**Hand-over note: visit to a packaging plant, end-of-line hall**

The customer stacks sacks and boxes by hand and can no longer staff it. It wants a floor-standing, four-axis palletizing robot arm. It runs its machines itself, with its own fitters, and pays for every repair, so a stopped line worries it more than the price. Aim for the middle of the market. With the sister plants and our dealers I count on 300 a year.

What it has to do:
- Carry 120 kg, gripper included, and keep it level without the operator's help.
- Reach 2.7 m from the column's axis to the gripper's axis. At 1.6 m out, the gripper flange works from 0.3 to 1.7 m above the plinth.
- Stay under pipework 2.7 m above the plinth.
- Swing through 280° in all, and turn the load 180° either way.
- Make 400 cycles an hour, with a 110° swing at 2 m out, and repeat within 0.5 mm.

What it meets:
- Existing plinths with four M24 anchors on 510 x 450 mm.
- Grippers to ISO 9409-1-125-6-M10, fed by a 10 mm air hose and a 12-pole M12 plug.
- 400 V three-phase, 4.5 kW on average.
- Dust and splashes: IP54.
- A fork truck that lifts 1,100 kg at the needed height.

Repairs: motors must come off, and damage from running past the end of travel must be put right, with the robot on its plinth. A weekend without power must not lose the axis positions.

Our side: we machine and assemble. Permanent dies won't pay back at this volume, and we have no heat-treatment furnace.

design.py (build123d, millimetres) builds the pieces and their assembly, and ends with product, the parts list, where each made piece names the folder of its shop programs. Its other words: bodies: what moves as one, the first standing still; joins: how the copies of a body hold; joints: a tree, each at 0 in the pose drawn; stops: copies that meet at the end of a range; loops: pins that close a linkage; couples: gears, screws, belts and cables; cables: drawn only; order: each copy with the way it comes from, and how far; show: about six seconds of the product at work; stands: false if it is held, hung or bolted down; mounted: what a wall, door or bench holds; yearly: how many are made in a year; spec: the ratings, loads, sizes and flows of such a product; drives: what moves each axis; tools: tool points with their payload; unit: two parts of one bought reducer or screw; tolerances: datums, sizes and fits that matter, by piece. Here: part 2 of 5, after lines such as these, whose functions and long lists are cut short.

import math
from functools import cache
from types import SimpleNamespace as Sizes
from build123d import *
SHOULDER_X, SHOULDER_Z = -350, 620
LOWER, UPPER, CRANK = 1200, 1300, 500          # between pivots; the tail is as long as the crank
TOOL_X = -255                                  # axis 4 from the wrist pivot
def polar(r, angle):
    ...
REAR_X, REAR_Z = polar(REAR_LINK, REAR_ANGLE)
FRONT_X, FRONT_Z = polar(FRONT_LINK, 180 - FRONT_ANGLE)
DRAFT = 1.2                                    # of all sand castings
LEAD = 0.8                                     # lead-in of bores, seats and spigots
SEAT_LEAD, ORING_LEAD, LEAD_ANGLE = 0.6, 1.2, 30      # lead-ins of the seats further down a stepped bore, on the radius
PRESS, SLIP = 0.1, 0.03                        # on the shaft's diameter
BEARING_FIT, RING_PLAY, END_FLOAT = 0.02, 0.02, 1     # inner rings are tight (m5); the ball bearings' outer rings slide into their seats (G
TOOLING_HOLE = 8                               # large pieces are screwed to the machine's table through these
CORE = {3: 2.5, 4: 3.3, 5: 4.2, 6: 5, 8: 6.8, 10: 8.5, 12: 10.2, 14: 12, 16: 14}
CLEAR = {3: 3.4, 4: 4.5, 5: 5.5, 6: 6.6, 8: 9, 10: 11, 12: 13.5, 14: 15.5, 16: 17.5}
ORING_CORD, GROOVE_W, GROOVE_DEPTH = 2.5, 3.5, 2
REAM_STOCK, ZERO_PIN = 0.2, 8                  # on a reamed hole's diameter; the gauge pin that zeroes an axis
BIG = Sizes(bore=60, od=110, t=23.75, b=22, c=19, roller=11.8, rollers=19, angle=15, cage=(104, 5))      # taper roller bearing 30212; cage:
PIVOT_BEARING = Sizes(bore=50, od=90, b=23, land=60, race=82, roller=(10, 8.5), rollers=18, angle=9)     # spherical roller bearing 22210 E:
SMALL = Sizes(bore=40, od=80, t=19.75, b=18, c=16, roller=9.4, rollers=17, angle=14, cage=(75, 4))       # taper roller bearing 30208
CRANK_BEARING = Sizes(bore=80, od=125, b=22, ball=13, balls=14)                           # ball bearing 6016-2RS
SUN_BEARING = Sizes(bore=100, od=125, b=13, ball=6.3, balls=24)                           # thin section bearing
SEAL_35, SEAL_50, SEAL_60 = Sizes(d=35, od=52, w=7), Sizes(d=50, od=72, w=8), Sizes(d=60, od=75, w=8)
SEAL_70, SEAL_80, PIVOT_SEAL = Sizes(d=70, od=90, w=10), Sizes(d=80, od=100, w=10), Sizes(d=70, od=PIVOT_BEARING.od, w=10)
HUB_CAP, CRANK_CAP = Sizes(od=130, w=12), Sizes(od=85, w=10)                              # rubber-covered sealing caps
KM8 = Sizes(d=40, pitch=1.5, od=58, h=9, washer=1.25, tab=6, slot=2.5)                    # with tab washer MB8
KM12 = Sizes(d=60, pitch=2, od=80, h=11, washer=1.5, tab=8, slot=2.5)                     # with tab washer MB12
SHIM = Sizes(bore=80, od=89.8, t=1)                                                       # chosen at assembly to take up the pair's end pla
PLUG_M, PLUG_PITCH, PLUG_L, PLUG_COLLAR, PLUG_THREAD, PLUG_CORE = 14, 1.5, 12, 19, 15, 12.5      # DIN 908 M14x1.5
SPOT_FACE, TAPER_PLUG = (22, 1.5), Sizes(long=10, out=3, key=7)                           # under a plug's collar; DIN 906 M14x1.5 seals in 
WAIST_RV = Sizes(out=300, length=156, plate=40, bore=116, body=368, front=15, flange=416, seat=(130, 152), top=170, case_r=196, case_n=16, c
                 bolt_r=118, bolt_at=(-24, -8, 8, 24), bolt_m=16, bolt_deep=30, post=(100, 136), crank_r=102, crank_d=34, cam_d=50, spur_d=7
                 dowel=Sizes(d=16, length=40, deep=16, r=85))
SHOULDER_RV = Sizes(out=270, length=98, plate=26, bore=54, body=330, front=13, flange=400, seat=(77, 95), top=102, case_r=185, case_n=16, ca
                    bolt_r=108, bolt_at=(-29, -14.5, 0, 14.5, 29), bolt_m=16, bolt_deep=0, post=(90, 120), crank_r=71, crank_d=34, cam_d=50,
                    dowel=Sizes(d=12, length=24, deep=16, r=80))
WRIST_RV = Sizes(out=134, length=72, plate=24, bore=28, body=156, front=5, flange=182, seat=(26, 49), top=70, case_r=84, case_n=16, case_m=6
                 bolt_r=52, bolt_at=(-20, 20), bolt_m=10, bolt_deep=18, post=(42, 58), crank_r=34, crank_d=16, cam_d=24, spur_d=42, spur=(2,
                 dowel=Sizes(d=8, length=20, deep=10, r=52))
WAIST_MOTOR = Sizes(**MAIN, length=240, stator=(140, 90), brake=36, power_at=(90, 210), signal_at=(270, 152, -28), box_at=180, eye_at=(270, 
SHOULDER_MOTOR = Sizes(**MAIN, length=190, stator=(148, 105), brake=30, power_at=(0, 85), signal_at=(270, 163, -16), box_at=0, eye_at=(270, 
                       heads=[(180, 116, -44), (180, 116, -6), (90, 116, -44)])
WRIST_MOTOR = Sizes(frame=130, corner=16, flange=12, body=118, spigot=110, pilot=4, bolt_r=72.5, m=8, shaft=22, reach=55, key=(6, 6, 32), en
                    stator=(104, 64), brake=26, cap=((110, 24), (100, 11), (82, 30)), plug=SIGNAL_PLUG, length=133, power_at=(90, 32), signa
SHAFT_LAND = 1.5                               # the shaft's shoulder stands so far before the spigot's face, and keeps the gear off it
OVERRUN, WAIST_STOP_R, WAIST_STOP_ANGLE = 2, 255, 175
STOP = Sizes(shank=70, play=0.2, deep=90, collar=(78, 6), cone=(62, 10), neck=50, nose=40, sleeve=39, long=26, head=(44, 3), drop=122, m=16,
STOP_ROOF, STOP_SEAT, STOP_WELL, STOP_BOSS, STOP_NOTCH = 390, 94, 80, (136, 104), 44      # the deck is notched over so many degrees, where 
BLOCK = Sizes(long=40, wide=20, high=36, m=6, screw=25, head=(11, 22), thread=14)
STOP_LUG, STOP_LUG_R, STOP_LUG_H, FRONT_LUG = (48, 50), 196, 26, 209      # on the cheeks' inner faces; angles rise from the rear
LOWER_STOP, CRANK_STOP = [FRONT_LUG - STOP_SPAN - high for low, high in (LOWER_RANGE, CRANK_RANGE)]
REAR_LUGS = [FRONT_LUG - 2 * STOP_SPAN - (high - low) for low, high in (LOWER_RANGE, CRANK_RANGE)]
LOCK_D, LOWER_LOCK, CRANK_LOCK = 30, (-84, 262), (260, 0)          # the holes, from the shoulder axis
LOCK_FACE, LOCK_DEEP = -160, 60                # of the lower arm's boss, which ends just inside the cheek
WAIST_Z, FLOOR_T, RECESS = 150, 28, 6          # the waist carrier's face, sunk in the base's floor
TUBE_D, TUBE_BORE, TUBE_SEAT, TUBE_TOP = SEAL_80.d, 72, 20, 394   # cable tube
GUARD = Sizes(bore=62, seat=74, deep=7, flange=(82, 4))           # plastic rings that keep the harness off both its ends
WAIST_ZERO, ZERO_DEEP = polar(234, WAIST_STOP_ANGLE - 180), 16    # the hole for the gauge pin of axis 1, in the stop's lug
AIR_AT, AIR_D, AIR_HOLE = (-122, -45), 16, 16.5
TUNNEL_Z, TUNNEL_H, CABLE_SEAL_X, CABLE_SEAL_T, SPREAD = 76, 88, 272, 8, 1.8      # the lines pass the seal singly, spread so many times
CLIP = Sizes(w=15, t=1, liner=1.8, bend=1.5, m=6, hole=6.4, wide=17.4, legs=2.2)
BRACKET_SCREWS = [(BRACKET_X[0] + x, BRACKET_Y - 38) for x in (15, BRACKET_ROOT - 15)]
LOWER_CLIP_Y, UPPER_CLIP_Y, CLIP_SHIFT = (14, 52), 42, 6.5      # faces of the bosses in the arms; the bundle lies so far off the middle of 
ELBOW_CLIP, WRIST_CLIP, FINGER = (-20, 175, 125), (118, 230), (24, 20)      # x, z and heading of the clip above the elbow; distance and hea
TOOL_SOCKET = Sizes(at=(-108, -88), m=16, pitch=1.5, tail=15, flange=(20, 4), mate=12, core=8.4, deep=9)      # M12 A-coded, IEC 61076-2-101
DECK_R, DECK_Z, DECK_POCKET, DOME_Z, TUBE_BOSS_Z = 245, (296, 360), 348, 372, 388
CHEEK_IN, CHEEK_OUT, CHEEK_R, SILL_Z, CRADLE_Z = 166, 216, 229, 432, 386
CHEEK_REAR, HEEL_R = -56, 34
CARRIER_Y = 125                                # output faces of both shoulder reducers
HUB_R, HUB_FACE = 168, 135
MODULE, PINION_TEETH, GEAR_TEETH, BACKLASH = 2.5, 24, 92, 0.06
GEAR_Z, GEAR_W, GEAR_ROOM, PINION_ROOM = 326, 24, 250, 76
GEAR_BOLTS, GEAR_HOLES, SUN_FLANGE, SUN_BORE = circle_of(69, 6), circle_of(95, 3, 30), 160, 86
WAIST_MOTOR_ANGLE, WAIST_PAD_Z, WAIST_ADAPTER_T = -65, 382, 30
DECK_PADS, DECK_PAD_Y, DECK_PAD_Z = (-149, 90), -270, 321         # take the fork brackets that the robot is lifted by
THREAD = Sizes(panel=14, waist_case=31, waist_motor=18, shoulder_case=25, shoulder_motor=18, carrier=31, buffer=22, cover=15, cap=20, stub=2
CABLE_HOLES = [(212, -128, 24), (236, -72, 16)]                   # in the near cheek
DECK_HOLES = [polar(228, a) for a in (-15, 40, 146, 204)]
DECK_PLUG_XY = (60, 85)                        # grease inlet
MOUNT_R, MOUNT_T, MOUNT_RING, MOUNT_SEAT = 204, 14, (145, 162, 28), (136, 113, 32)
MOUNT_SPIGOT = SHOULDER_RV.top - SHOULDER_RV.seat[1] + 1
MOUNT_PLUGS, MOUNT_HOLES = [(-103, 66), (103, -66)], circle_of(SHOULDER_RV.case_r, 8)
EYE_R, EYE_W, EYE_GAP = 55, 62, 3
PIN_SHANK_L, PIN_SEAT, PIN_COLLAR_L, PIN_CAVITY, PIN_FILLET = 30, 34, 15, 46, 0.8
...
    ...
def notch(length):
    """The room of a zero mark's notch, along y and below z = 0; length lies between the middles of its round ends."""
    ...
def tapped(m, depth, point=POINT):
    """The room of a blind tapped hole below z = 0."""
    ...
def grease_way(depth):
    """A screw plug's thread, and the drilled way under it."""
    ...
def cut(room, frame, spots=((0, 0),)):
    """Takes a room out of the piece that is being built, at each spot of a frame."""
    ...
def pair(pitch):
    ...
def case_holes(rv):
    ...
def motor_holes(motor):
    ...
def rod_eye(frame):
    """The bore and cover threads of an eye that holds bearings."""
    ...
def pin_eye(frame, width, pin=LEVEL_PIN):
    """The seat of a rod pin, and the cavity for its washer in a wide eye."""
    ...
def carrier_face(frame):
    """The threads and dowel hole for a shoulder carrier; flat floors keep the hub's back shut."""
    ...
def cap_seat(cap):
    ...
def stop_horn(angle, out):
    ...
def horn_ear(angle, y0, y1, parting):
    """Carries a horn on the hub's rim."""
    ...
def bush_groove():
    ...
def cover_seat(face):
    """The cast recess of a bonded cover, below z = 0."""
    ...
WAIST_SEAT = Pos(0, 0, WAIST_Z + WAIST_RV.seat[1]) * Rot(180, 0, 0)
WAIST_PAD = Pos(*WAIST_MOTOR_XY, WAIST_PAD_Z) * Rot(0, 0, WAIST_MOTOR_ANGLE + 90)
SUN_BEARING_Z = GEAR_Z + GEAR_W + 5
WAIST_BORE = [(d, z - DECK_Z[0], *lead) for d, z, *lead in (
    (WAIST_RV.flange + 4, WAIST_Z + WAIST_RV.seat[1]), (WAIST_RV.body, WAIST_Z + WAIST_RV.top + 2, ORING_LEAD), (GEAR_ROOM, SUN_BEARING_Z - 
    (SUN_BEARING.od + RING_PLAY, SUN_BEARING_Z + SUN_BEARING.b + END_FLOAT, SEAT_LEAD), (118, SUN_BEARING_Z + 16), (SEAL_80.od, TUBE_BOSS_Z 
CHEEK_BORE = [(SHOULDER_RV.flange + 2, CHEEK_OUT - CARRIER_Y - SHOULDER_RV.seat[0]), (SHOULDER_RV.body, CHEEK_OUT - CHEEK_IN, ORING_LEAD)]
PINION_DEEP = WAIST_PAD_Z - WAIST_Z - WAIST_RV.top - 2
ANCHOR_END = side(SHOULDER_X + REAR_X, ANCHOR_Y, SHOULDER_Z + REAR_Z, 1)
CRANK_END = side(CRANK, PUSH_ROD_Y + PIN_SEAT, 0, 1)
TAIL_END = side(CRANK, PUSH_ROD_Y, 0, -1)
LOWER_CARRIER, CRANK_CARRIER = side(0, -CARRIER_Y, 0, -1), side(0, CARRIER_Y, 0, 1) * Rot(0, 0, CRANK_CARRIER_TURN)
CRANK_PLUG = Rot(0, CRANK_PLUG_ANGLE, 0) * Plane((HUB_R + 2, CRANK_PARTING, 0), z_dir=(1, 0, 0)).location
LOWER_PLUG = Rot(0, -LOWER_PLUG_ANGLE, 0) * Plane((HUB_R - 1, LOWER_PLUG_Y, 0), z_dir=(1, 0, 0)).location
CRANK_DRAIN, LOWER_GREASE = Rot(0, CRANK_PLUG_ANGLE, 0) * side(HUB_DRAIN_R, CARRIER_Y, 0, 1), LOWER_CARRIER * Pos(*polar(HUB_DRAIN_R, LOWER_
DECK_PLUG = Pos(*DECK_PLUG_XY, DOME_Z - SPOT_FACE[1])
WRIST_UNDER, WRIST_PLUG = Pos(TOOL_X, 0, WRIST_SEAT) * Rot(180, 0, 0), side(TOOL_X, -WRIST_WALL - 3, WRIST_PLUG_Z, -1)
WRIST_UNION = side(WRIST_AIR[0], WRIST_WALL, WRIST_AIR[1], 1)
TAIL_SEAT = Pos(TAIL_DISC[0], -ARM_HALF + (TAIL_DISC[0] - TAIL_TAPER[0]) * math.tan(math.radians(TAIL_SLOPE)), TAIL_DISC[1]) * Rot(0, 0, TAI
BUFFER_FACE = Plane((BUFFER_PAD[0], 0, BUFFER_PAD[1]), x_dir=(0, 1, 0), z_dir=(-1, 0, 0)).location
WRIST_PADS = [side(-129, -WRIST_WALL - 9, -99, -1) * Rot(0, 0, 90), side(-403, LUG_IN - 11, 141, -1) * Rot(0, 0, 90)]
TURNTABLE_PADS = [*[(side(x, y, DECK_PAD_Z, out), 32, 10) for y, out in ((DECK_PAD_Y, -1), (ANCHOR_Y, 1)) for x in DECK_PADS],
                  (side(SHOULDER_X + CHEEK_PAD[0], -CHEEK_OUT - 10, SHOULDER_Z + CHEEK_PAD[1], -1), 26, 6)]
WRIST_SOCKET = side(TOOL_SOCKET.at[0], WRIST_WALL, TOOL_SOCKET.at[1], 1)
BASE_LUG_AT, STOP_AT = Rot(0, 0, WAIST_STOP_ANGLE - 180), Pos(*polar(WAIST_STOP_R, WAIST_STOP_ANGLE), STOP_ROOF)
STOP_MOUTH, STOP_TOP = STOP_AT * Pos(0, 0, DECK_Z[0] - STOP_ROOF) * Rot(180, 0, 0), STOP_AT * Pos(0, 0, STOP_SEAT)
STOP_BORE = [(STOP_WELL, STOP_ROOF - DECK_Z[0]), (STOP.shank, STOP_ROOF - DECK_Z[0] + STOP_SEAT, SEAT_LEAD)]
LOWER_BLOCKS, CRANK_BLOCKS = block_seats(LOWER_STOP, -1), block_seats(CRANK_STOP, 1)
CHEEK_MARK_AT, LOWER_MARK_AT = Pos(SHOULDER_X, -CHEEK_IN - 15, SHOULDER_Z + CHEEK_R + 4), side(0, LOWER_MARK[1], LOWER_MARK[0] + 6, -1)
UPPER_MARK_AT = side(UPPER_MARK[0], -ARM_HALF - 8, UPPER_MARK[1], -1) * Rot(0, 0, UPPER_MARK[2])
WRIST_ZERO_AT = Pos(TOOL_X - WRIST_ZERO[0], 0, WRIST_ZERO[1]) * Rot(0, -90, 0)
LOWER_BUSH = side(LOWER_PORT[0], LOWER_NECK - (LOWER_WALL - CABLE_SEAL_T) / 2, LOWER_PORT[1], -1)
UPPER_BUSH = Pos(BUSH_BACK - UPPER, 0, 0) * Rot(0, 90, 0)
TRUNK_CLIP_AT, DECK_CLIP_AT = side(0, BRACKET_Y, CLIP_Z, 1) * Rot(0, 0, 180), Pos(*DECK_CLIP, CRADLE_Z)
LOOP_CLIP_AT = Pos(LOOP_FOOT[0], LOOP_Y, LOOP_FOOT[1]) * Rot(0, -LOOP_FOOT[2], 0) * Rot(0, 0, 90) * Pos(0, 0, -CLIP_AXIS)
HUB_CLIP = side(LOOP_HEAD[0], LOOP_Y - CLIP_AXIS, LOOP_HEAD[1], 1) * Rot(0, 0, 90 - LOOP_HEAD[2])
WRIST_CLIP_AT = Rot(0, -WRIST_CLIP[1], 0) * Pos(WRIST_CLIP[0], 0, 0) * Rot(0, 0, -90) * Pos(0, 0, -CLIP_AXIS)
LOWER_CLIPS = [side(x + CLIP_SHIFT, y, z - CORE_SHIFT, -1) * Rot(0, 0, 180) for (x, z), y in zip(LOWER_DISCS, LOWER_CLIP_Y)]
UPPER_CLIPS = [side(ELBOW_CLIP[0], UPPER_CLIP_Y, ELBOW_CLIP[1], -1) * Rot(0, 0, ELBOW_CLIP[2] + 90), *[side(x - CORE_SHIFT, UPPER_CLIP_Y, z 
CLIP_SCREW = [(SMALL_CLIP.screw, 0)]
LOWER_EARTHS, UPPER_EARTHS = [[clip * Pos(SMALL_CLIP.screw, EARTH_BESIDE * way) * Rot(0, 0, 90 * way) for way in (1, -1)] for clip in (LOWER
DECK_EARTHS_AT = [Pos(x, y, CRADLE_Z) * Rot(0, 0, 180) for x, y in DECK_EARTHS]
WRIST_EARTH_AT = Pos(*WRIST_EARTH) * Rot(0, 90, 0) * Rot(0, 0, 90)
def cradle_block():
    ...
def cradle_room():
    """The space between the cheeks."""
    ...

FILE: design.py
@cache
def turntable_skin():
    x, z = SHOULDER_X, SHOULDER_Z
    with BuildPart() as skin:
        add(cradle_block())
        add(cradle_room(), mode=Mode.SUBTRACT)
        with BuildPart():
            add(turned((0, DECK_Z[0]), (2 * DECK_R, DECK_Z[0]), (2 * DECK_R, DECK_Z[1]), (0, DECK_Z[1])))
            fillet(edges().filter_by(GeomType.CIRCLE), 4)
            add(sector(WAIST_STOP_R - STOP_WELL / 2 + 1, DECK_R + 1, *DECK_Z, WAIST_STOP_ANGLE, STOP_NOTCH), mode=Mode.SUBTRACT)
        add(turned((0, DECK_Z[1]), (310, DECK_Z[1]), (286, DOME_Z), (150, DOME_Z), (134, TUBE_BOSS_Z), (0, TUBE_BOSS_Z)))
        cut(pad(oblong(0, 0, WAIST_MOTOR.frame + 2, WAIST_MOTOR.frame + 2, 26), 20, draft=-DRAFT), WAIST_PAD)
        add(WAIST_PAD * Pos(0, 0, DECK_Z[1] - WAIST_PAD_Z) * pad(oblong(0, 0, 182, 182, 34), WAIST_PAD_Z - DECK_Z[1]))
        # cored pockets in the deck's underside; it is solid under the cheeks
        add([sector(110, 176, DECK_Z[0], DECK_POCKET, 180, 70), *[sector(216, DECK_R - 10, DECK_Z[0], DECK_POCKET - 10, at, 30) for at in (-35, 35)]], mode=Mode.SUBTRACT)
        floor = CRADLE_Z - STOP_ROOF
        add(STOP_AT * turned((0, floor - 5), (STOP_BOSS[0], floor - 5), (STOP_BOSS[1], STOP_SEAT), (0, STOP_SEAT)))
        with BuildPart():      # the sloping seat of the shoulder loop's clip
            add(LOOP_CLIP_AT * Pos(0, 0, -60) * pad(oblong(10, 0, 56, 34, 8), 60))
            split(bisect_by=Plane.XY.offset(CRADLE_Z - 5))
        add(DECK_CLIP_AT * Pos(0, 0, DECK_Z[1] - CRADLE_Z) * pad(oblong(10, 0, 50, 30, 8), CRADLE_Z - DECK_Z[1]))
        add(Pos(DECK_PADS[1], DECK_PAD_Y + 45, DECK_PAD_Z) * pad(oblong(0, 0, 60, 40, 8), WAIST_PAD_Z - 4 - DECK_PAD_Z, 3))      # the block beside the waist motor
        # the anchor of the lower levelling rod, on the far cheek
        near = ANCHOR_Y - FIXED_EYE_W
        add(slab(outline((x + 90, z + 170, 15), (x + 215, z - 50, 15), (x + 255, z - 50, 15), (x + 345, z + 110, 200), eye(x + REAR_X, z + REAR_Z, EYE_R + 3)), near, CHEEK_OUT - 2, near + 14, 4))
        add(slab(disc(x + REAR_X, z + REAR_Z, EYE_R), CHEEK_OUT - 2, ANCHOR_Y, CHEEK_OUT - 2))
        # a lug on each cheek for its locking pin
        add(slab(outline(eye(x - 58, z + 181, 40), eye(x + LOWER_LOCK[0], z + LOWER_LOCK[1], 28)), 2 - CHEEK_OUT, -CHEEK_IN - 2, -CHEEK_IN - 2))
        add(slab(disc(x + CRANK_LOCK[0], z + CRANK_LOCK[1], 32), CHEEK_IN + 2, CHEEK_OUT - 1, CHEEK_IN + 2))
        # bare pads, zero marks and lugs
        for frame, pitch, m in TURNTABLE_PADS:
            height = 90 if m > 6 else 10
            add(frame * Pos(0, 0, -height) * pad(oblong(0, 0, pitch + 3 * m + 6, 3 * m + 12, 5), height, 1.5, DRAFT))
        for at, w, y0 in ((0, 18, -190), (62, 42, -CHEEK_OUT + 8)):
            add(slab(oblong(x + at, z + CHEEK_R - 14, w, 36, 3), y0, -CHEEK_IN - 6, -CHEEK_IN - 6))
        deck, rear = DECK_Z[1], CHEEK_REAR
        heel = outline((rear - 30, deck - 12, 3), (rear + 46, deck - 12, 3), (rear + 46, deck - 1, 3), (rear + 1, deck + 1, HEEL_R), (rear - 7, deck + 70, 3), (rear - 30, deck + 70, 3))
        for out, rear_lug in zip((-1, 1), REAR_LUGS):
            add(slab(heel, *sorted((out * CHEEK_IN, out * (CHEEK_OUT - 3))), out * CHEEK_IN))
            for angle in (FRONT_LUG, rear_lug):
                add(Pos(x, 0, z) * slab(oblong(*polar(STOP_LUG_R, angle), *STOP_LUG, 3, angle), *sorted((out * (CHEEK_IN - STOP_LUG_H), out * CHEEK_IN)), out * CHEEK_IN))
    return skin.part


def make_turntable():
    with BuildPart() as table:
        add(turntable_skin())
        cut(bore(WAIST_BORE), Pos(0, 0, DECK_Z[0]) * Rot(180, 0, 0))
        cut(tapped(WAIST_RV.case_m, THREAD.waist_case), WAIST_SEAT, case_holes(WAIST_RV))
        cut(bore([(PINION_ROOM, PINION_DEEP)]), WAIST_PAD)
        cut(tapped(WAIST_MOTOR.m, THREAD.waist_motor), WAIST_PAD, motor_holes(WAIST_MOTOR))
        cut(bore([SPOT_FACE], 0), Pos(*DECK_PLUG_XY, DOME_Z))
        cut(drilled(PLUG_M, 20), DECK_PLUG)
        cut(drilled(TOOLING_HOLE, CRADLE_Z - DECK_Z[0] + 2), Pos(0, 0, CRADLE_Z), DECK_HOLES)
        for out in (-1, 1):
            face = side(SHOULDER_X, out * CHEEK_OUT, SHOULDER_Z, out)
            cut(bore(CHEEK_BORE), face)
            cut(tapped(SHOULDER_RV.case_m, THREAD.shoulder_case), face * Pos(0, 0, -CHEEK_BORE[0][1]), case_holes(SHOULDER_RV))
        for x, z, d in CABLE_HOLES:
            for out, size in ((-1, d), (1, TOOLING_HOLE)):
                cut(drilled(size, CHEEK_OUT - CHEEK_IN), side(SHOULDER_X + x, out * CHEEK_OUT, SHOULDER_Z + z, out))
        for frame, pitch, m in TURNTABLE_PADS:
            cut(tapped(m, 2 * m), frame, pair(pitch))
        cut(tapped(8, THREAD.bracket), Pos(0, 0, CRADLE_Z), BRACKET_SCREWS)
        for frame in [clip * Pos(*CLIP_SCREW[0]) for clip in (LOOP_CLIP_AT, DECK_CLIP_AT)] + DECK_EARTHS_AT:
            cut(tapped(CLIP.m, THREAD.clip), frame)
        cut(bore(STOP_BORE, 0), STOP_MOUTH)
        cut(bore([(STOP.shank, STOP_SEAT)]), STOP_TOP)
        cut(drilled(ZERO_PIN, DECK_Z[1] - DECK_Z[0]), Pos(*WAIST_ZERO, DECK_Z[1]))
        cut(drilled(ZERO_PIN, CHEEK_OUT - CHEEK_IN), side(SHOULDER_X + CRANK_ZERO, CHEEK_OUT, SHOULDER_Z, 1))
        for out, (x, z) in ((-1, LOWER_LOCK), (1, CRANK_LOCK)):
            cut(drilled(LOCK_D, CHEEK_OUT - CHEEK_IN), side(SHOULDER_X + x, out * CHEEK_OUT, SHOULDER_Z + z, out))
        cut(notch(CHEEK_NOTCH), CHEEK_MARK_AT)
        pin_eye(ANCHOR_END, FIXED_EYE_W)
    return table.part


@cache
def mount_skin():
    """z = 0 lies on the reducer's flange."""
    (inner, outer, high), (seat_r, flat, seat) = MOUNT_RING, MOUNT_SEAT
    with BuildPart() as skin:
        add(turned((0, 0), (2 * MOUNT_R - 0.4, 0), (2 * MOUNT_R, MOUNT_SPIGOT), (2 * MOUNT_R - 0.4, MOUNT_T), (2 * outer + 4, MOUNT_T), (2 * outer, MOUNT_T + 3), (2 * outer - 2, high - 2), (2 * outer - 6, high),
                   (2 * inner + 4, high), (2 * inner, high - 2), (2 * inner - 2, MOUNT_T + 2), (0, MOUNT_T + 2)))
        with BuildSketch(Plane.XY.offset(MOUNT_T + 2)):
            Circle(seat_r)
            Rectangle(2 * seat_r + 2, 2 * flat, mode=Mode.INTERSECT)
            fillet(vertices().filter_by(lambda v: abs(v.Y) > 1), 30)
        extrude(amount=seat - MOUNT_T - 2, taper=6)
    return skin.part


def motor_seat(motor, seal, depth):
    """The stepped bore under a motor: its spigot's seat, the lip seal's, and the way for the gear."""
    return [(motor.spigot, motor.pilot + 1), (seal.od, motor.pilot + 4 + seal.w, SEAT_LEAD), (seal.d + 4, depth)]


def make_motor_mount():
    seat = Pos(0, 0, MOUNT_SEAT[2])
    with BuildPart() as mount:
        add(mount_skin())
        cut(bore([(SHOULDER_RV.body, MOUNT_SPIGOT)]), Rot(180, 0, 0))
        cut(bore(motor_seat(SHOULDER_MOTOR, SEAL_50, MOUNT_SEAT[2])), seat)
        cut(tapped(SHOULDER_MOTOR.m, THREAD.shoulder_motor, point=0), seat, motor_holes(SHOULDER_MOTOR))      # flat floors keep the grease room shut
        cut(drilled(PLUG_M, MOUNT_SEAT[2]), seat, MOUNT_PLUGS)
        cut(drilled(CLEAR[SHOULDER_RV.case_m], MOUNT_T), Pos(0, 0, MOUNT_T), case_holes(SHOULDER_RV))
        cut(drilled(TOOLING_HOLE, MOUNT_T), Pos(0, 0, MOUNT_T), MOUNT_HOLES)
    return mount.part


def lower_plan(wall):
    """The lower arm from the front, as (y, z): it leaves the hub on the near side and flares into the fork."""
    w = wall
    return Plane.YZ * outline((-126 + w, 0, 5), (LOWER_NECK - w, 0, 5), (LOWER_NECK - w, 220, 500), (LOWER_HALF - w, 640, 900), (LOWER_HALF - w, 905, 200), (FORK_HALF - w, 1035, 200), (FORK_HALF - w, 1400, 5),
                              (-FORK_HALF + w, 1400, 5), (-FORK_HALF + w, 1035, 200), (-LOWER_HALF + w, 905, 200), (-LOWER_HALF + w, 250, 80), (-126 + w, 150, 80))


def lower_lock_boss():
    """Takes the locking pin; it runs into the hollow, beside the front wall."""
    return slab(disc(*LOWER_LOCK, 30), LOCK_FACE, -60, -60)


@cache
def lower_arm_skin():
    beam = outline((-162, BEAM_FOOT, 14), (150, BEAM_FOOT, 14), (LOWER_BACK + 3, 175, 200), (LOWER_BACK, 980, 900), eye(0, LOWER, ELBOW_R - 6), (LOWER_FRONT - 2, 950, 900), (LOWER_FRONT + 4, 160, 200))
    with BuildPart() as skin:
        add(slab(disc(0, 0, HUB_R), -HUB_FACE, HUB_FAR, LOWER_PARTING, 4))
        deep = HUB_WEB - HUB_FAR
        add([horn_ear(LOWER_STOP, -HUB_FACE, HUB_WEB, HUB_WEB), stop_horn(LOWER_STOP, -1)])
        # a ring pocket in the hub's back
        cut(turned((158, 0), (304, 0), (296, deep, 4), (164, deep, 4)), side(0, HUB_FAR, 0, 1))
        add(slab(beam, -130, 130, LOWER_PARTING, 12, lower_plan(0)))
        root, head = HUB_WEB - HUB_RIB_IN, BEAM_FOOT + 2 * HUB_RIB_IN
        slope = Plane.YZ * outline((root, HUB_RIB_FOOT, 1), (LOWER_NECK - HUB_RIB_IN, head, 1), (root, head, 1))
        add([slab(oblong(x, 0, HUB_RIB_T, 2 * HUB_R, 4), root + 2, LOWER_NECK, root + 2, plan=slope) for x in HUB_RIBS])
        add(slab(disc(0, LOWER, ELBOW_R), -ELBOW_OUT, ELBOW_OUT, LOWER_PARTING))
        add(slab(oblong(BUFFER_PAD[0] + 30, BUFFER_PAD[1], 60, 62, 4), -50, 50, LOWER_PARTING, 3))
        add(slab(oblong(-2, LOWER_MARK[0], 66, 32, 4), LOWER_MARK[1], -80, -80, 2))      # zero mark
        add(lower_lock_boss())
        add(HUB_CLIP * Pos(0, 0, -26) * pad(oblong(12, 0, 48, 28, 8), 26))
        cut(cover_seat(disc(0, 0, LOWER_DISC_D / 2 + 0.5)), side(0, -LOWER_HALF, 0, -1), LOWER_DISCS)
    return skin.part


@cache
def lower_arm_room():
    """The cored hollow, with the fork's slot and the core holes."""
    w = LOWER_WALL
    hollow = outline((-134, BEAM_FOOT + w, 8), (117, BEAM_FOOT + w, 8), (LOWER_BACK - w + 3, 170, 100), (LOWER_BACK - w, FORK_FLOOR - w, 20), (LOWER_FRONT + w, FORK_FLOOR - w, 20),
                     (LOWER_FRONT + w + 4, 160, 100))
    with BuildPart() as room:
        add(slab(hollow, -130, 130, LOWER_PARTING, 0, lower_plan(w)))
        cut(ring(0, 2 * HUB_R - 20, 0, 70), side(0, HUB_WEB, 0, -1))
        add(horn_ear(LOWER_STOP, -HUB_FACE, HUB_WEB, HUB_WEB), mode=Mode.SUBTRACT)
        add(lower_lock_boss(), mode=Mode.SUBTRACT)
        for frame in LOWER_CLIPS:
            cut(pad(oblong(10, 0, 44, 60, 10), 40, draft=-10), frame * Rot(180, 0, 0))
        add(slab(outline((-150, FORK_FLOOR - 24, 25), (-60, FORK_FLOOR + 4, 60), (130, FORK_FLOOR + 4, 25), (130, LOWER + 125, 25), (-150, LOWER + 125, 25)), -LUG_IN, LUG_IN, LOWER_PARTING, 18))
        (x, long, wide), (bead, high) = FORK_WINDOW, FORK_BEAD
        extrude(Pos(0, 0, FORK_FLOOR - 30) * oblong(x, 0, long + bead, wide + bead, 20 + bead / 2), 40, dir=(0, 0, 1))
        with BuildPart(mode=Mode.SUBTRACT):
            extrude(Pos(0, 0, FORK_FLOOR + high) * (oblong(x, 0, long + 2 * bead, wide + 2 * bead, 20 + bead) - oblong(x, 0, long, wide, 20)), 2 * high + w, dir=(0, 0, -1))
            fillet(edges().filter_by(Plane.XY), bead / 2 - 1)
        for x, z in LOWER_DISCS:
            add(slab(disc(x, z - CORE_SHIFT, LOWER_CORE_HOLE / 2), -LOWER_HALF - 40, LOWER_PARTING, LOWER_PARTING))
        add(slab(disc(*LOWER_PORT, PORT_D / 2 + 0.5), -10, 65, -10))
        add(LOWER_BUSH * bush_groove())
    return room.part


# Each hub's middle is bored right through from the carrier's side, in one set-up with the carrier's seat, and shut by a sealing cap. The outer ring floats in its
# seat, and with the C4 clearance lets the two links lie 0.05 apart, against 0.02 between the cheeks; the far reducer finds its place in its pilots' play before it is tightened
CRANK_RING_PLAY = 0.04
HUB_BORE = [cap_seat(HUB_CAP), (CRANK_BEARING.od + CRANK_RING_PLAY, CARRIER_Y + HUB_FAR)]
CRANK_BORE = [cap_seat(CRANK_CAP), (CRANK_BEARING.bore, CARRIER_Y - CRANK_FACE)]
CARRIER_SEAT = [(SHOULDER_RV.out, HUB_FACE - CARRIER_Y)]
LUG_THREADS = [(-1, 8, THREAD.cap, CAP_SCREWS), (1, 10, THREAD.stub, STUB_SCREWS)]
ELBOW_BORE = [(ELBOW_RECESS, ELBOW_OUT - LUG_OUT)]

def make_lower_arm():
    with BuildPart() as arm:
        add(lower_arm_skin())
        add(lower_arm_room(), mode=Mode.SUBTRACT)
        cut(bore(CARRIER_SEAT), side(0, -HUB_FACE, 0, -1))
        carrier_face(LOWER_CARRIER)
        cut(bore(HUB_BORE), LOWER_CARRIER)
        cut(bore([(HUB_BORE[1][0], CRANK_BEARING.b)]), side(0, HUB_FAR, 0, 1))
        cut(grease_way(HUB_WAY), LOWER_PLUG)
        cut(drilled(HUB_DRAIN_D, CARRIER_Y + LOWER_PLUG_Y), LOWER_GREASE)
        for frame in LOWER_BLOCKS:
            cut(tapped(BLOCK.m, BLOCK.thread), frame)
        cut(notch(LOWER_NOTCH), LOWER_MARK_AT)
        cut(drilled(LOCK_D, LOCK_DEEP), side(LOWER_LOCK[0], LOCK_FACE, LOWER_LOCK[1], -1))
        for frame in [clip * Pos(*CLIP_SCREW[0]) for clip in (HUB_CLIP, *LOWER_CLIPS)] + LOWER_EARTHS:
            cut(tapped(CLIP.m, THREAD.clip), frame)
        for out, m, depth, screws in LUG_THREADS:
            cut(bore(ELBOW_BORE), side(0, out * ELBOW_OUT, LOWER, out))
            cut(bore(LUG_BORE), side(0, out * LUG_OUT, LOWER, out))
            cut(tapped(m, depth), side(0, out * LUG_OUT, LOWER, out), screws)
        cut(tapped(12, THREAD.buffer), BUFFER_FACE, pair(BUFFER_PITCH))
        cut(drilled(TOOLING_HOLE, 2 * LOWER_HALF), side(0, -LOWER_HALF, 0, -1), LOWER_HOLES)
        cut(drilled(TOOLING_HOLE, LOWER_WALL + 2), side(LOWER_DRAIN[0], LOWER_NECK, LOWER_DRAIN[1], 1))
    return arm.part


@cache
def crank_skin():
    """The arm behind the disc leans toward the push rod."""
    (x0, near0, far0), (x1, near1, far1) = CRANK_ROOT, CRANK_TIP
    plan = outline((-100, near0, 2), (x0, near0, 100), (x1, near1, 100), (600, near1, 2), (600, far1, 2), (x1, far1, 100), (x0, far0, 100), (-100, far0, 2))
    with BuildPart() as skin:
        add(slab(disc(0, 0, HUB_R), CRANK_FACE, HUB_FACE, CRANK_PARTING))
        add(slab(outline(eye(40, 0, 90), eye(CRANK, 0, EYE_R - 5)), near1 - 2, far0 + 2, CRANK_PARTING, 4, plan))
        add(CRANK_PLUG * Pos(0, 0, -8) * pad(disc(0, 0, 12), 8))
        add([horn_ear(CRANK_STOP, CRANK_FACE, HUB_FACE, CRANK_PARTING), stop_horn(CRANK_STOP, 1)])
        add(slab(disc(CRANK, 0, EYE_R + 1), PUSH_ROD_Y + PIN_SEAT + EYE_GAP, PUSH_ROD_Y + PIN_SEAT + EYE_TOP, CRANK_PARTING))
    return skin.part


def make_crank():
    with BuildPart() as crank:
        add(crank_skin())
        cut(bore(CARRIER_SEAT), side(0, HUB_FACE, 0, 1))
        carrier_face(CRANK_CARRIER)
        cut(bore(CRANK_BORE), CRANK_CARRIER)
        for frame in CRANK_BLOCKS:
            cut(tapped(BLOCK.m, BLOCK.thread), frame)
        cut(drilled(ZERO_PIN, HUB_FACE - CRANK_TIP[1]), side(CRANK_ZERO, HUB_FACE, 0, 1))
        cut(drilled(LOCK_D, HUB_FACE - CRANK_TIP[1]), side(CRANK_LOCK[0], HUB_FACE, CRANK_LOCK[1], 1))
        cut(bore([(CRANK_BEARING.bore, JOURNAL_SEAT)]), side(0, CRANK_FACE, 0, -1))
        cut(tapped(JOURNAL.m, THREAD.journal), side(0, CRANK_FACE, 0, -1), JOURNAL_SCREWS)
        rod_eye(CRANK_END)
        cut(drilled(TOOLING_HOLE, 60), side(0, CRANK_TIP[1], 0, -1), CRANK_HOLES)
        # grease drain
        cut(grease_way(HUB_WAY), CRANK_PLUG)
        cut(drilled(HUB_DRAIN_D, CARRIER_Y - CRANK_PARTING), CRANK_DRAIN)
    return crank.part


def upper_plan(wall):
    """The upper arm from above, as (x, y): the tail narrows to the push rod's eye."""
    w, far = wall, PUSH_ROD_Y - EYE_GAP
    return outline((-1400, -ARM_HALF + w, 5), (TAIL_TAPER[0], -ARM_HALF + w, 100), (TAIL_TAPER[1], TAIL_NEAR + w, 100), (600, TAIL_NEAR + w, 2), (600, far - w, 2), (405, far - w, 100),
                   (160, ARM_HALF - w, 150), (-1400, ARM_HALF - w, 5))


@cache
def upper_arm_skin():
    beam = outline(eye(-UPPER, 0, ARM_EYE_R - 1), (-770, -57, 2400), (-112, 98, 70), eye(0, 0, ARM_EYE_R - 1), (75, 22, 60), (330, 58, 170), eye(CRANK, 0, EYE_R - 1),
                   (410, 182, 600), (130, 309, 400), (-860, 96, 3200))
    with BuildPart() as skin:
        add(slab(beam, -ARM_HALF - 2, ARM_HALF + 2, 0, 9, upper_plan(0)))
        add(slab(disc(CRANK, 0, EYE_R + 2), PUSH_ROD_Y - EYE_TOP, PUSH_ROD_Y - EYE_GAP, 0))
        for x in (-UPPER, 0):
            add(slab(disc(x, 0, ARM_EYE_R + 2), -ARM_BOSS, ARM_BOSS, 0))
        for x, z, slope in TOP_PADS:
            add(slab(oblong(x, z - 14, 56, 28, 5, slope), -32, 32, 0, 4))
        for x, z in HATCH_PADS:
            add(slab(oblong(x, z, 32, 54, 9), HATCH_PAD_Y, -ARM_HALF + 2, -ARM_HALF + 2, 2, draft=4))
        add(slab(oblong(*UPPER_MARK[:2], 14, 32, 3, UPPER_MARK[2]), -ARM_HALF - 8, -ARM_HALF + 2, -ARM_HALF + 2, draft=4))      # zero mark
        for frame in upper_disc_seats():
            cut(cover_seat(disc(0, 0, UPPER_DISC_D / 2 + 0.5)), frame)
        for frame in hatch_seats():
            cut(cover_seat(oblong(0, 0, HATCH[0] + 1, HATCH[1] + 1, HATCH[2])), frame)
    return skin.part


ARM_BOSS = ARM_HALF + 3


def upper_disc_seats():
    return [side(x, out * ARM_HALF, z, out) for out in (-1, 1) for x, z in UPPER_DISCS] + [TAIL_SEAT]


def hatch_seats():
    return [side(HATCH_AT[0], out * ARM_HALF, HATCH_AT[1], out) for out in (-1, 1)]


@cache
def upper_arm_room():
    """The cored hollow, with the cable ways through both eyes and the core holes."""
    hollow = outline((-1228, -45, 20), (-771, -45, 2400), (-135, 107, 120), (40, 85, 20), (80, 40, 20), (330, 74, 170), (430, 48, 12), (400, 172, 100), (128, 296, 388), (-858, 84, 3200), (-1228, 50, 20))
    with BuildPart() as room:
        add(slab(hollow, -ARM_HALF, ARM_HALF, 0, 0, upper_plan(UPPER_WALL)))
        flank = [(ARM_SLOT, -ARM_EYE_R, 1), (ARM_SLOT, ELBOW_FLARE[0], FLARE_R), (ELBOW_WAY, ELBOW_FLARE[1], FLARE_R), (ELBOW_WAY, ELBOW_CLIP[1], 1)]
        flare = Plane.YZ * outline(*flank, *[(-y, z, r) for y, z, r in flank[::-1]])
        add(slab(outline(eye(3, 0, 37), (60, 120, 15), (-40, 120, 15)), -ARM_HALF, ARM_HALF, 0, plan=flare))
        extrude(Plane.YZ * disc(0, 0, PORT_D / 2), PORT_FLAT, dir=(-1, 0, 0))
        extrude(Plane.YZ.offset(-PORT_FLAT) * oblong(0, 0, 84, 70, 12), 40, dir=(-1, 0, 0))
        add(slab(outline((-28, 0, 3), (-19, -40, 22), (-60, -75, 5), (75, -75, 5), (90, -22, 5), (42, -2, 22), (46, 50, 3)), -ARM_SLOT, ARM_SLOT, 0))
        for start, d in ((0, PORT_D), (BUSH_BACK + CABLE_SEAL_T + 4, PORT_D + 10)):      # the port widens behind the bush's groove, from where the bush is pushed in
            extrude(Plane.YZ.offset(start - UPPER) * disc(0, 0, d / 2), 100 - start, dir=(1, 0, 0))
        add(Pos(-UPPER, 0, 0) * slab(outline((10, -20, 5), (22, 26, 5), (34, 85, 5), (-85, 85, 5), (-85, -85, 5), (-10, -85, 5)), -ARM_SLOT, ARM_SLOT, 0))
        for x, z in UPPER_DISCS:
            add(slab(disc(x - CORE_SHIFT, z, UPPER_CORE_HOLE / 2), -ARM_HALF - 40, ARM_HALF + 40, 0))
        add(slab(disc(*TAIL_DISC, UPPER_DISC_D / 2 - DISC_LAND), -ARM_HALF - 40, 0, 0))
        add(slab(oblong(HATCH_AT[0] - CORE_SHIFT, HATCH_AT[1], HATCH[0] - 2 * DISC_LAND - 2 * CORE_SHIFT, HATCH[1] - 2 * DISC_LAND, 14), -ARM_HALF - 40, ARM_HALF + 40, 0))
        add(UPPER_BUSH * bush_groove())
        cut(pad(oblong(0, 0, 84, 60, 8), ARM_HALF, draft=-3), side(ELBOW_CLIP[0] - 22, UPPER_CLIP_Y, ELBOW_CLIP[1] - 9, 1))
        for frame in UPPER_CLIPS[1:]:
            cut(pad(oblong(17, 0, 44, 64, 8), ARM_HALF, draft=-3), frame * Rot(180, 0, 0))
    return room.part


def make_upper_arm():
    with BuildPart() as arm:
        add(upper_arm_skin())
        add(upper_arm_room(), mode=Mode.SUBTRACT)
        for out in (-1, 1):
            cut(bore([(PIVOT_D, ARM_BOSS)]), side(0, out * ARM_BOSS, 0, out), [(-UPPER, 0), (0, 0)])
        rod_eye(TAIL_END)
        cut(notch(UPPER_NOTCH), UPPER_MARK_AT)
        for frame in [clip * Pos(*CLIP_SCREW[0]) for clip in UPPER_CLIPS] + UPPER_EARTHS:
            cut(tapped(CLIP.m, THREAD.clip), frame)
        cut(drilled(TOOLING_HOLE, 2 * ARM_HALF), side(0, -ARM_HALF, 0, -1), UPPER_HOLES)
    return arm.part


@cache
def push_rod_skin():
    mid, r = PUSH_ROD_Y + PIN_SEAT / 2, EYE_R - 3
    bow = outline(eye(0, 0, r), (PUSH_BACK, 20, 140), (PUSH_BACK, LOWER - 20, 140), eye(0, LOWER, r), (PUSH_FRONT, LOWER - 72, 75), (PUSH_FRONT, 72, 75))
    with BuildPart() as skin:
        add(slab(bow, PUSH_ROD_Y + 2, PUSH_ROD_Y + PIN_SEAT - 2, mid, 5))
        for z in (0, LOWER):
            add(slab(disc(0, z, PUSH_BOSS_R), PUSH_ROD_Y, PUSH_ROD_Y + PIN_SEAT, mid))
    return skin.part


def make_push_rod():
    with BuildPart() as rod:
        add(push_rod_skin())
        pin_eye(side(0, PUSH_ROD_Y + PIN_SEAT, 0, 1), PIN_SEAT, PUSH_PIN)
        pin_eye(side(0, PUSH_ROD_Y, LOWER, -1), PIN_SEAT, PUSH_PIN)
        cut(drilled(TOOLING_HOLE, PIN_SEAT), side(0, PUSH_ROD_Y, 0, -1), PUSH_HOLES)
    return rod.part


@cache
def level_rod_skin(length, depth):
    """An I-section along X with a rib in the middle; y = 0 is its web."""
    with BuildPart() as skin:
        add(slab(oblong(length / 2, 0, length, depth, 10), -ROD_W / 2, ROD_W / 2, 0, 2.5))
        for x in (0, length):
            add(slab(disc(x, 0, EYE_R + 1), -EYE_W / 2, EYE_W / 2, 0))
        bay = length / 2 - EYE_R - 19
        with BuildPart(mode=Mode.PRIVATE) as pocket:
            add(pad(oblong(0, 0, bay, depth - 2 * ROD_FLANGE - 2, 9), ROD_W / 2, draft=-3))
            fillet(pocket.edges().group_by(Axis.Z)[0], 3)
        for out in (-1, 1):
            cut(pocket.part, side(length / 2, out * ROD_WEB / 2, 0, out), pair(bay + 12))
    return skin.part


def level_rod_ends(length, second):
    """Frames of the two rod ends; the first has its cover toward +y, the second toward second * y."""
    return [side(x, -out * (EYE_GAP + EYE_W / 2), 0, out) for x, out in ((0, 1), (length, second))]


def level_rod(length, depth, second):
    with BuildPart() as rod:
        add(level_rod_skin(length, depth))
        for frame in level_rod_ends(length, second):
            rod_eye(frame)
        cut(drilled(TOOLING_HOLE, ROD_W), side(length / 2, -ROD_W / 2, 0, -1), pair(length - 2 * ROD_HOLE))
    return rod.part


LOWER_ROD, UPPER_ROD = (LOWER, LOWER_ROD_DEPTH, 1), (UPPER, UPPER_ROD_DEPTH, -1)


def make_lower_rod():
    return level_rod(*LOWER_ROD)


def make_upper_rod():
    return level_rod(*UPPER_ROD)


TRIANGLE_PARTING = ANCHOR_Y - 10


@cache
def triangle_skin():
    """A ribbed plate; all but its rear eye and lower front edge."""
    plate = outline(eye(0, 0, TRIANGLE_HUB_R - 3), eye(REAR_X, REAR_Z, EYE_R - 2), (150, 228, 500), eye(FRONT_X, FRONT_Z, EYE_R - 4), (-215, 125, 150))
    tray = outline((-85, 5, 8), (-55, 82, 30), (60, 82, 30), (85, 15, 8), (345, 183, 8), (335, 247, 8), (150, 208, 500), (-330, 240, 8), (-332, 172, 8), (-200, 142, 170))
    with BuildPart() as skin:
        add(slab(plate, TRIANGLE_Y + 2, ANCHOR_Y - 2, TRIANGLE_PARTING, 3))
        cut(pad(tray, 20, draft=-5), side(0, TRIANGLE_PARTING - 3, 0, -1))
        add(slab(outline((-128, 62, 10), (-10, 150, 14), (-200, 160, 14)), TRIANGLE_PARTING - 10, TRIANGLE_PARTING + 12, TRIANGLE_PARTING, draft=-3), mode=Mode.SUBTRACT)
        add(slab(disc(0, 0, TRIANGLE_HUB_R), *TRIANGLE_HUB, TRIANGLE_PARTING))
        add(slab(disc(REAR_X, REAR_Z, EYE_R + 1), ANCHOR_Y - FIXED_EYE_W, ANCHOR_Y, TRIANGLE_PARTING))
        cut(turned((66, 0), (96, 0), (90, -12), (72, -12)), side(REAR_X, ANCHOR_Y - FIXED_EYE_W, REAR_Z, -1))
        add(slab(disc(FRONT_X, FRONT_Z, EYE_R), TRIANGLE_Y, TRIANGLE_Y + FIXED_EYE_W, TRIANGLE_PARTING))
    return skin.part


def make_triangle():
    with BuildPart() as triangle:
        add(triangle_skin())
        cut(bore(TRIANGLE_BORE), side(0, TRIANGLE_HUB[1], 0, 1))
        cut(tapped(8, THREAD.triangle), side(0, TRIANGLE_HUB[1], 0, 1), CAP_SCREWS)
        pin_eye(side(REAR_X, ANCHOR_Y, REAR_Z, 1), FIXED_EYE_W)
        pin_eye(side(FRONT_X, TRIANGLE_Y, FRONT_Z, -1), FIXED_EYE_W)
        cut(drilled(TOOLING_HOLE, 40), side(0, TRIANGLE_Y, 0, -1), TRIANGLE_HOLES)
    return triangle.part


@cache
def wrist_skin():
    low, top = WRIST_FLOOR
    near = outline((TOOL_X + 10, low, 6), (-150, low, 60), eye(0, 0, WRIST_BOSS_R - 2), (-112, 38, 110), (-168, top, 62), (TOOL_X + 10, top, 6))
    far = outline((-346, low, 36), (-150, low, 60), eye(0, 0, WRIST_BOSS_R - 2), (-195, 8, 110), eye(FRONT_X, FRONT_Z, HORN_R - 2))
    window = outline((-312, top, 8), (-215, top, 25), (-215, -10, 20), (-285, 24, 30), (-368, -8, 22))
    back = outline((-344, low + 2, 36), (-180, low + 2, 20), (-180, -10, 40), (-235, 42, 110), eye(FRONT_X, FRONT_Z, HORN_R - 5))
    mid = (LUG_IN + WRIST_WALL) / 2
    with BuildPart() as skin:
        add(slab(near, -WRIST_WALL, -LUG_IN, -mid, 4))
        with BuildPart():
            add(slab(far, LUG_IN, WRIST_WALL, mid, 4))
            add(slab(back, mid, HORN_BACK, mid, 4))
            add(slab(window, LUG_IN - 1, HORN_BACK + 1, mid, draft=-3), mode=Mode.SUBTRACT)
        with BuildPart():
            with BuildSketch(Plane.XY.offset(low + 1)):
                add(outline(eye(TOOL_X, 0, WRIST_WALL), (-160, -WRIST_WALL, 10), (-160, mid, 10), (-335, mid, 12)))
            extrude(amount=top - low - 2)
            fillet(edges().group_by(Axis.Z)[-1], 3)
        add(Pos(TOOL_X, 0, 0) * turned((0, WRIST_SEAT), (190, WRIST_SEAT), (196, low + 2), (196, top - 2), (190, WRIST_PAD), (0, WRIST_PAD)))
        # the gusset that carries the horn's front edge down to the floor
        with BuildPart():
            extrude(Plane.XZ.offset(-mid) * outline((-343, low + 8, 5), (-325, low + 8, 5), (-366, 0, 5), (-384, 0, 5)), 130, dir=(0, -1, 0))
            extrude(Plane.YZ * outline((-30, low, 5), (mid + 8, low, 5), (mid + 8, 10, 5), (LUG_IN + 4, 10, 5), (60, -60, 150), (-30, top - 4, 5)), 500, dir=(-1, 0, 0), mode=Mode.INTERSECT)
        for out in (-1, 1):
            add(slab(disc(0, 0, WRIST_BOSS_R + 1), *sorted((out * LUG_IN, out * LUG_OUT)), out * mid))
        add(slab(outline(*[eye(*corner) for corner in FORK_TIE]), -mid, mid, -mid, draft=0))      # formed in the core
        add(slab(disc(FRONT_X, FRONT_Z, HORN_R), LUG_IN, HORN_Y, mid))
        add(slab(disc(TOOL_X, WRIST_PLUG_Z, 15), -WRIST_WALL - 3 - SPOT_FACE[1], -mid, -mid))
        add(WRIST_ZERO_AT * Pos(0, 0, -16) * pad(oblong(0, 0, 19, 22, 3), 16))      # the zero lug ends above the reducer's face
        # the near plate carries the bundle's clip on a finger; a pad for the earth lead
        extrude(WRIST_CLIP_AT * (Plane.YZ.offset(-8) * oblong(0, -FINGER[1] / 2, *FINGER, 3)), mid + 8, dir=(0, -1, 0))
        add(WRIST_EARTH_AT * Pos(0, 0, -10) * pad(oblong(0, 0, 38, 26, 5), 10))
        for frame in WRIST_PADS:
            add(frame * Pos(0, 0, -14) * pad(oblong(0, 0, 52, 34, 6), 14, 1.5))
    return skin.part


def make_wrist():
    with BuildPart() as wrist:
        add(wrist_skin())
        cut(bore(WRIST_BORE), WRIST_UNDER)
        cut(tapped(WRIST_RV.case_m, THREAD.wrist_case), WRIST_UNDER, case_holes(WRIST_RV))
        cut(tapped(WRIST_MOTOR.m, THREAD.wrist_motor), Pos(TOOL_X, 0, WRIST_PAD), motor_holes(WRIST_MOTOR))
        for out in (-1, 1):
            cut(bore(LUG_BORE), side(0, out * LUG_OUT, 0, out))
            cut(tapped(8, THREAD.cap), side(0, out * LUG_OUT, 0, out), CAP_SCREWS)
        pin_eye(side(FRONT_X, HORN_Y, FRONT_Z, 1), HORN_Y - LUG_IN)
        cut(bore([SPOT_FACE], 0), WRIST_PLUG * Pos(0, 0, SPOT_FACE[1]))
        cut(grease_way(WRIST_WAY), WRIST_PLUG)
        cut(drilled(AIR_HOLE, WRIST_WALL - LUG_IN), WRIST_UNION)
        cut(drilled(TOOL_SOCKET.m, WRIST_WALL - LUG_IN), WRIST_SOCKET)
        for frame in (WRIST_CLIP_AT * Pos(*CLIP_SCREW[0]), WRIST_EARTH_AT):
            cut(tapped(CLIP.m, THREAD.clip), frame)
        cut(drilled(*ZERO_HOLE), WRIST_ZERO_AT)
        for frame in WRIST_PADS:
            cut(tapped(6, THREAD.pad), frame, pair(WRIST_PAD_PITCH))
            cut(drilled(CORE[6], 2 * LUG_OUT), frame, pair(WRIST_PAD_PITCH))
        cut(drilled(TOOLING_HOLE, WRIST_PAD - WRIST_SEAT), Pos(0, 0, WRIST_PAD), WRIST_HOLES)
    return wrist.part


# ================================================================ turned and milled pieces
def spigot(d, z0, z1):
    """The outside of a cap's spigot with its O-ring groove, from its tip at z0."""
    z, floor = groove_at(z1), d - 2 * GROOVE_DEPTH
    return [(d - SLIP, z0, LEAD), (d - SLIP, z - GROOVE_W / 2), (floor, z - GROOVE_W / 2), (floor, z + GROOVE_W / 2), (d - SLIP, z + GROOVE_W / 2), (d - SLIP, z1)]


def groove_at(shoulder):
    return shoulder - 1 - GROOVE_W / 2


def cage_room(b, recess, z):
    """The inside of a spigot that bears on an outer ring's narrow face at z."""
    d, deep = b.cage
    return [(recess, z + deep), (d, z + deep), (d, z)]


def nut_end(nut, shoulder, z):
    """The bearing seat of a pin from its shoulder, the relief and the threaded end; the nut's washer lies on z."""
    relief, end = nut.d - 1.6 * nut.pitch, nut_tip(nut, z)
    return [(nut.d + BEARING_FIT, shoulder), (nut.d + BEARING_FIT, z - 3), (relief, z - 3), (relief, z + 1), (nut.d, z + 1), (nut.d, end, nut.pitch), (0, end)]


def nut_tip(nut, z):
    return z + nut.washer + nut.h + 2


def tab_slot(nut, z):
    with BuildPart() as slot:
        with BuildSketch(Plane.YZ.offset(nut.d / 2 - nut.slot)):
            with Locations((0, z + 20)):
                SlotCenterToCenter(38, nut.tab + 0.2, rotation=90)
        extrude(amount=5)
    return slot.part


ROD_RING_END, LUG_RING_END, TRIANGLE_RING_END = ROD_RINGS[1] + SMALL.c, LUG_BEARING + PIVOT_BEARING.b, TRIANGLE_RINGS[1] + BIG.c
ROD_COVER = [(0, EYE_TOP + COVER_T - 3), (70, EYE_TOP + COVER_T - 3), *cage_room(SMALL, 70, ROD_RING_END), *spigot(SMALL.od, ROD_RING_END, EYE_TOP), (2 * EYE_R, EYE_TOP, 0.4), (2 * EYE_R, EYE_TOP + COVER_T, 1), (0, EYE_TOP + COVER_T)]
ROD_SPACER = [(69, 0), (SMALL.od - 0.2, 0), (SMALL.od - 0.2, ROD_SLEEVE), (69, ROD_SLEEVE)]
TRIANGLE_SPACER = [(96, 0), (BIG.od - 0.2, 0, LEAD), (BIG.od - 0.2, TRIANGLE_SLEEVE, LEAD), (96, TRIANGLE_SLEEVE)]
PIVOT_PIN = [(0, PIVOT_IN), (PIVOT_D + PIVOT_FIT, PIVOT_IN, 1), (PIVOT_D + PIVOT_FIT, ARM_BOSS), (PIVOT_COLLAR, ARM_BOSS, 0.4), (PIVOT_COLLAR, LUG_IN - 3, 0.4), (PIVOT_D, LUG_IN - 3), (PIVOT_D, PIVOT_STEP, 1.2),
             (PIVOT_BEARING.land, PIVOT_STEP), (PIVOT_BEARING.land, LUG_BEARING), (PIVOT_BEARING.bore + BEARING_FIT, LUG_BEARING), (PIVOT_BEARING.bore + BEARING_FIT, LUG_RING_END, 1), (0, LUG_RING_END)]
LUG_SHIM_END = LUG_RING_END + SHIM.t
LUG_SPIGOT = [(0, LUG_SHIM_END + 3), (SHIM.bore, LUG_SHIM_END + 3), (SHIM.bore, LUG_SHIM_END), *spigot(PIVOT_BEARING.od, LUG_SHIM_END, LUG_OUT), (CAP_D, LUG_OUT, 0.4)]
BEARING_CAP = [*LUG_SPIGOT, (CAP_D, LUG_OUT + CAP_T, 1), (0, LUG_OUT + CAP_T)]
TRIANGLE_STUB = [*LUG_SPIGOT, (CAP_D, LUG_OUT + STUB_FLANGE_T, 1), (92, LUG_OUT + STUB_FLANGE_T), (92, ELBOW_OUT, 2), (SEAL_70.d, ELBOW_OUT), (SEAL_70.d, STUB_SHOULDER, 1.2),
                 *nut_end(KM12, STUB_SHOULDER, TRIANGLE_NUT_Y)]
TRIANGLE_CAP_TOP = TRIANGLE_HUB[1] + TRIANGLE_CAP_T
TRIANGLE_CAP = [(0, TRIANGLE_CAP_TOP - 4), (100, TRIANGLE_CAP_TOP - 4), *cage_room(BIG, 100, TRIANGLE_RING_END), *spigot(BIG.od, TRIANGLE_RING_END, TRIANGLE_HUB[1]), (CAP_D, TRIANGLE_HUB[1], 0.4),
                (CAP_D, TRIANGLE_CAP_TOP, 1), (0, TRIANGLE_CAP_TOP)]
ELBOW_COVER = [(0, ELBOW_OUT - 1), (ELBOW_RECESS - 12, ELBOW_OUT - 1), (ELBOW_RECESS - 12, ELBOW_OUT - 10), (ELBOW_RECESS - 0.3, ELBOW_OUT - 10, LEAD), (ELBOW_RECESS - 0.3, ELBOW_OUT), (176, ELBOW_OUT, 1.5),
               (176, ELBOW_OUT + ELBOW_COVER_T, 1), (0, ELBOW_OUT + ELBOW_COVER_T)]

CRANK_JOURNAL = [(JOURNAL.bore, CIRCLIP_Y - JOURNAL.nose), (CRANK_BEARING.bore + BEARING_FIT, CIRCLIP_Y - JOURNAL.nose, 1), (CRANK_BEARING.bore + BEARING_FIT, HUB_FAR), (JOURNAL.body, HUB_FAR, 0.4),
                 (JOURNAL.body, JOURNAL_BACK), (JOURNAL.flange, JOURNAL_BACK, 1), (JOURNAL.flange, CRANK_FACE, 0.4), (CRANK_BEARING.bore + PRESS, CRANK_FACE),
                 (CRANK_BEARING.bore + PRESS, CRANK_FACE + JOURNAL_SEAT, 1), (JOURNAL.bore, CRANK_FACE + JOURNAL_SEAT)]
CABLE_TUBE = [(TUBE_BORE, WAIST_Z - TUBE_SEAT, LEAD), (TUBE_D + PRESS, WAIST_Z - TUBE_SEAT, LEAD), (TUBE_D + PRESS, WAIST_Z + 4), (TUBE_D, WAIST_Z + 4), (TUBE_D, TUBE_TOP, 1.5),
              (GUARD.seat, TUBE_TOP, 0.5), (GUARD.seat, TUBE_TOP - GUARD.deep - 1), (TUBE_BORE, TUBE_TOP - GUARD.deep - 2)]
TUBE_GUARD = [(GUARD.bore, -GUARD.deep, 2), (GUARD.seat + PRESS, -GUARD.deep, LEAD), (GUARD.seat + PRESS, 0), (GUARD.flange[0], 0), (*GUARD.flange, 1), (GUARD.bore, GUARD.flange[1], 3)]
STOP_NOSE = (STOP.head[1] - STOP.drop, STOP.head[1] - STOP.drop + STOP.long)      # the seat of its sleeve; z = 0 is the collar's face
STOP_PIN = [(0, -STOP.drop), (STOP.head[0], -STOP.drop, 1), (STOP.head[0], STOP_NOSE[0]), (STOP.nose, STOP_NOSE[0]), (STOP.nose, STOP_NOSE[1]), (STOP.neck, STOP_NOSE[1]),
            (STOP.neck, -STOP.collar[1] - STOP.cone[1]), (STOP.cone[0], -STOP.collar[1]), (STOP.collar[0], -STOP.collar[1], 0.4), (STOP.collar[0], 0), (STOP.shank - STOP.play, 0),
            (STOP.shank - STOP.play, STOP.deep, 2), (0, STOP.deep)]
TOOL_FACE = FLANGE_PILOT - FLANGE_T
TOOL_FLANGE = [(0, TOOL_FACE + TOOL_PILOT[1]), (TOOL_PILOT[0], TOOL_FACE + TOOL_PILOT[1]), (TOOL_PILOT[0], TOOL_FACE, LEAD), (FLANGE_D, TOOL_FACE, 4), (FLANGE_D, FLANGE_PILOT, 1), (WRIST_RV.out, FLANGE_PILOT, LEAD), (WRIST_RV.out, 0), (0, 0)]
FLANGE_FLOOR = Pos(0, 0, TOOL_FACE + TOOL_PILOT[1]) * Rot(180, 0, 0)
FLANGE_PLUG = FLANGE_FLOOR * Pos(0, 0, -PLUG_WELL[1])
PINION_END, PINION_HUB = GEAR_Z - 1 - WAIST_PAD_Z - WAIST_ADAPTER_T, -WAIST_MOTOR.pilot - SHAFT_LAND
PINION_TOP, PINION_TIP, GEAR_TIP = PINION_END + GEAR_W + 2, MODULE * (PINION_TEETH + 2), MODULE * (GEAR_TEETH + 2)
PINION = [(WAIST_MOTOR.shaft, PINION_END), (PINION_TIP, PINION_END), (PINION_TIP, PINION_TOP), (SEAL_50.d, PINION_TOP), (SEAL_50.d, PINION_HUB, 1.2), (WAIST_MOTOR.shaft, PINION_HUB, LEAD)]
GEAR_JOURNAL = (SUN_BEARING_Z - GEAR_Z, SUN_BEARING_Z - GEAR_Z + SUN_BEARING.b)
GEAR_PILOT, GEAR_HEAD = (100, 4), (14, 9)
CENTRE_GEAR = [(SUN_BORE, GEAR_PILOT[1]), GEAR_PILOT, (GEAR_PILOT[0], 0, LEAD), (GEAR_TIP, 0), (GEAR_TIP, GEAR_W), (108, GEAR_W), (108, GEAR_JOURNAL[0]), (SUN_BEARING.bore + BEARING_FIT, GEAR_JOURNAL[0]),
               (SUN_BEARING.bore + BEARING_FIT, GEAR_JOURNAL[1], 1), (SUN_BORE, GEAR_JOURNAL[1])]
DOWEL_DEEP = 12


def rod_pin_profile(pin):
    shank = pin.shank + pin.fit
    return [(0, -PIN_SHANK_L), (shank, -PIN_SHANK_L, LEAD), (shank, 0), (SEAL_60.d, 0, 0.4), (SEAL_60.d, PIN_COLLAR_L, 1.2), *nut_end(KM8, PIN_COLLAR_L, ROD_NUT_Z)]


def pin_washer_profile(pin):
    return [(CLEAR[pin.m], -WASHER_SPIGOT), (pin.shank - 0.4, -WASHER_SPIGOT, LEAD), (pin.shank - 0.4, 0), (pin.washer, 0), (pin.washer, WASHER_T, 1), (CLEAR[pin.m], WASHER_T)]


def make_rod_pin(pin):
    with BuildPart() as body:
        add(turned(*rod_pin_profile(pin)))
        for z in (0, PIN_COLLAR_L):
            fillet(body.edges().filter_by(GeomType.CIRCLE).filter_by_position(Axis.Z, z - 0.01, z + 0.01).sort_by(SortBy.RADIUS)[0], PIN_FILLET)
        cut(tapped(pin.m, pin.thread), Pos(0, 0, -PIN_SHANK_L) * Rot(180, 0, 0))
        cut(tab_slot(KM8, ROD_NUT_Z), Pos())
    return body.part


def make_stop_pin():
    with BuildPart() as pin:
        add(turned(*STOP_PIN))
        cut(tapped(STOP.m, STOP.thread), Pos(0, 0, STOP.deep))
    return pin.part


def make_stop_sleeve():
    return ring(STOP.sleeve, STOP.neck, 0, STOP.long)


def make_stop_block():
    """z = 0 lies on the horn; the screw's head stays below what is crushed."""
    with BuildPart() as block:
        Box(BLOCK.long, BLOCK.wide, BLOCK.high, align=(Align.CENTER, Align.CENTER, Align.MIN))
        with Locations((0, 0, BLOCK.high)):
            CounterBoreHole(CLEAR[BLOCK.m] / 2, BLOCK.head[0] / 2, BLOCK.head[1])
    return block.part


def make_tube_guard():
    return turned(*TUBE_GUARD)


def cap(profile, screws, m):
    """A turned cap with its screw holes."""
    top = max(p[1] for p in profile)
    with BuildPart() as body:
        add(turned(*profile))
        cut(drilled(CLEAR[m], 200), Pos(0, 0, top), screws)
    return body.part


def make_rod_cover():
    return cap(ROD_COVER, COVER_SCREWS, 6)


def make_bearing_cap():
    return cap(BEARING_CAP, CAP_SCREWS, 8)


def make_triangle_cap():
    return cap(TRIANGLE_CAP, CAP_SCREWS, 8)


def make_triangle_stub():
    with BuildPart() as stub:
        add(cap(TRIANGLE_STUB, STUB_SCREWS, 10))
        cut(tab_slot(KM12, TRIANGLE_NUT_Y), Pos())
    return stub.part


def make_pin_washer(pin):
    return turned(*pin_washer_profile(pin))


def make_rod_sleeve():
    return turned(*ROD_SPACER)


def make_triangle_sleeve():
    return turned(*TRIANGLE_SPACER)
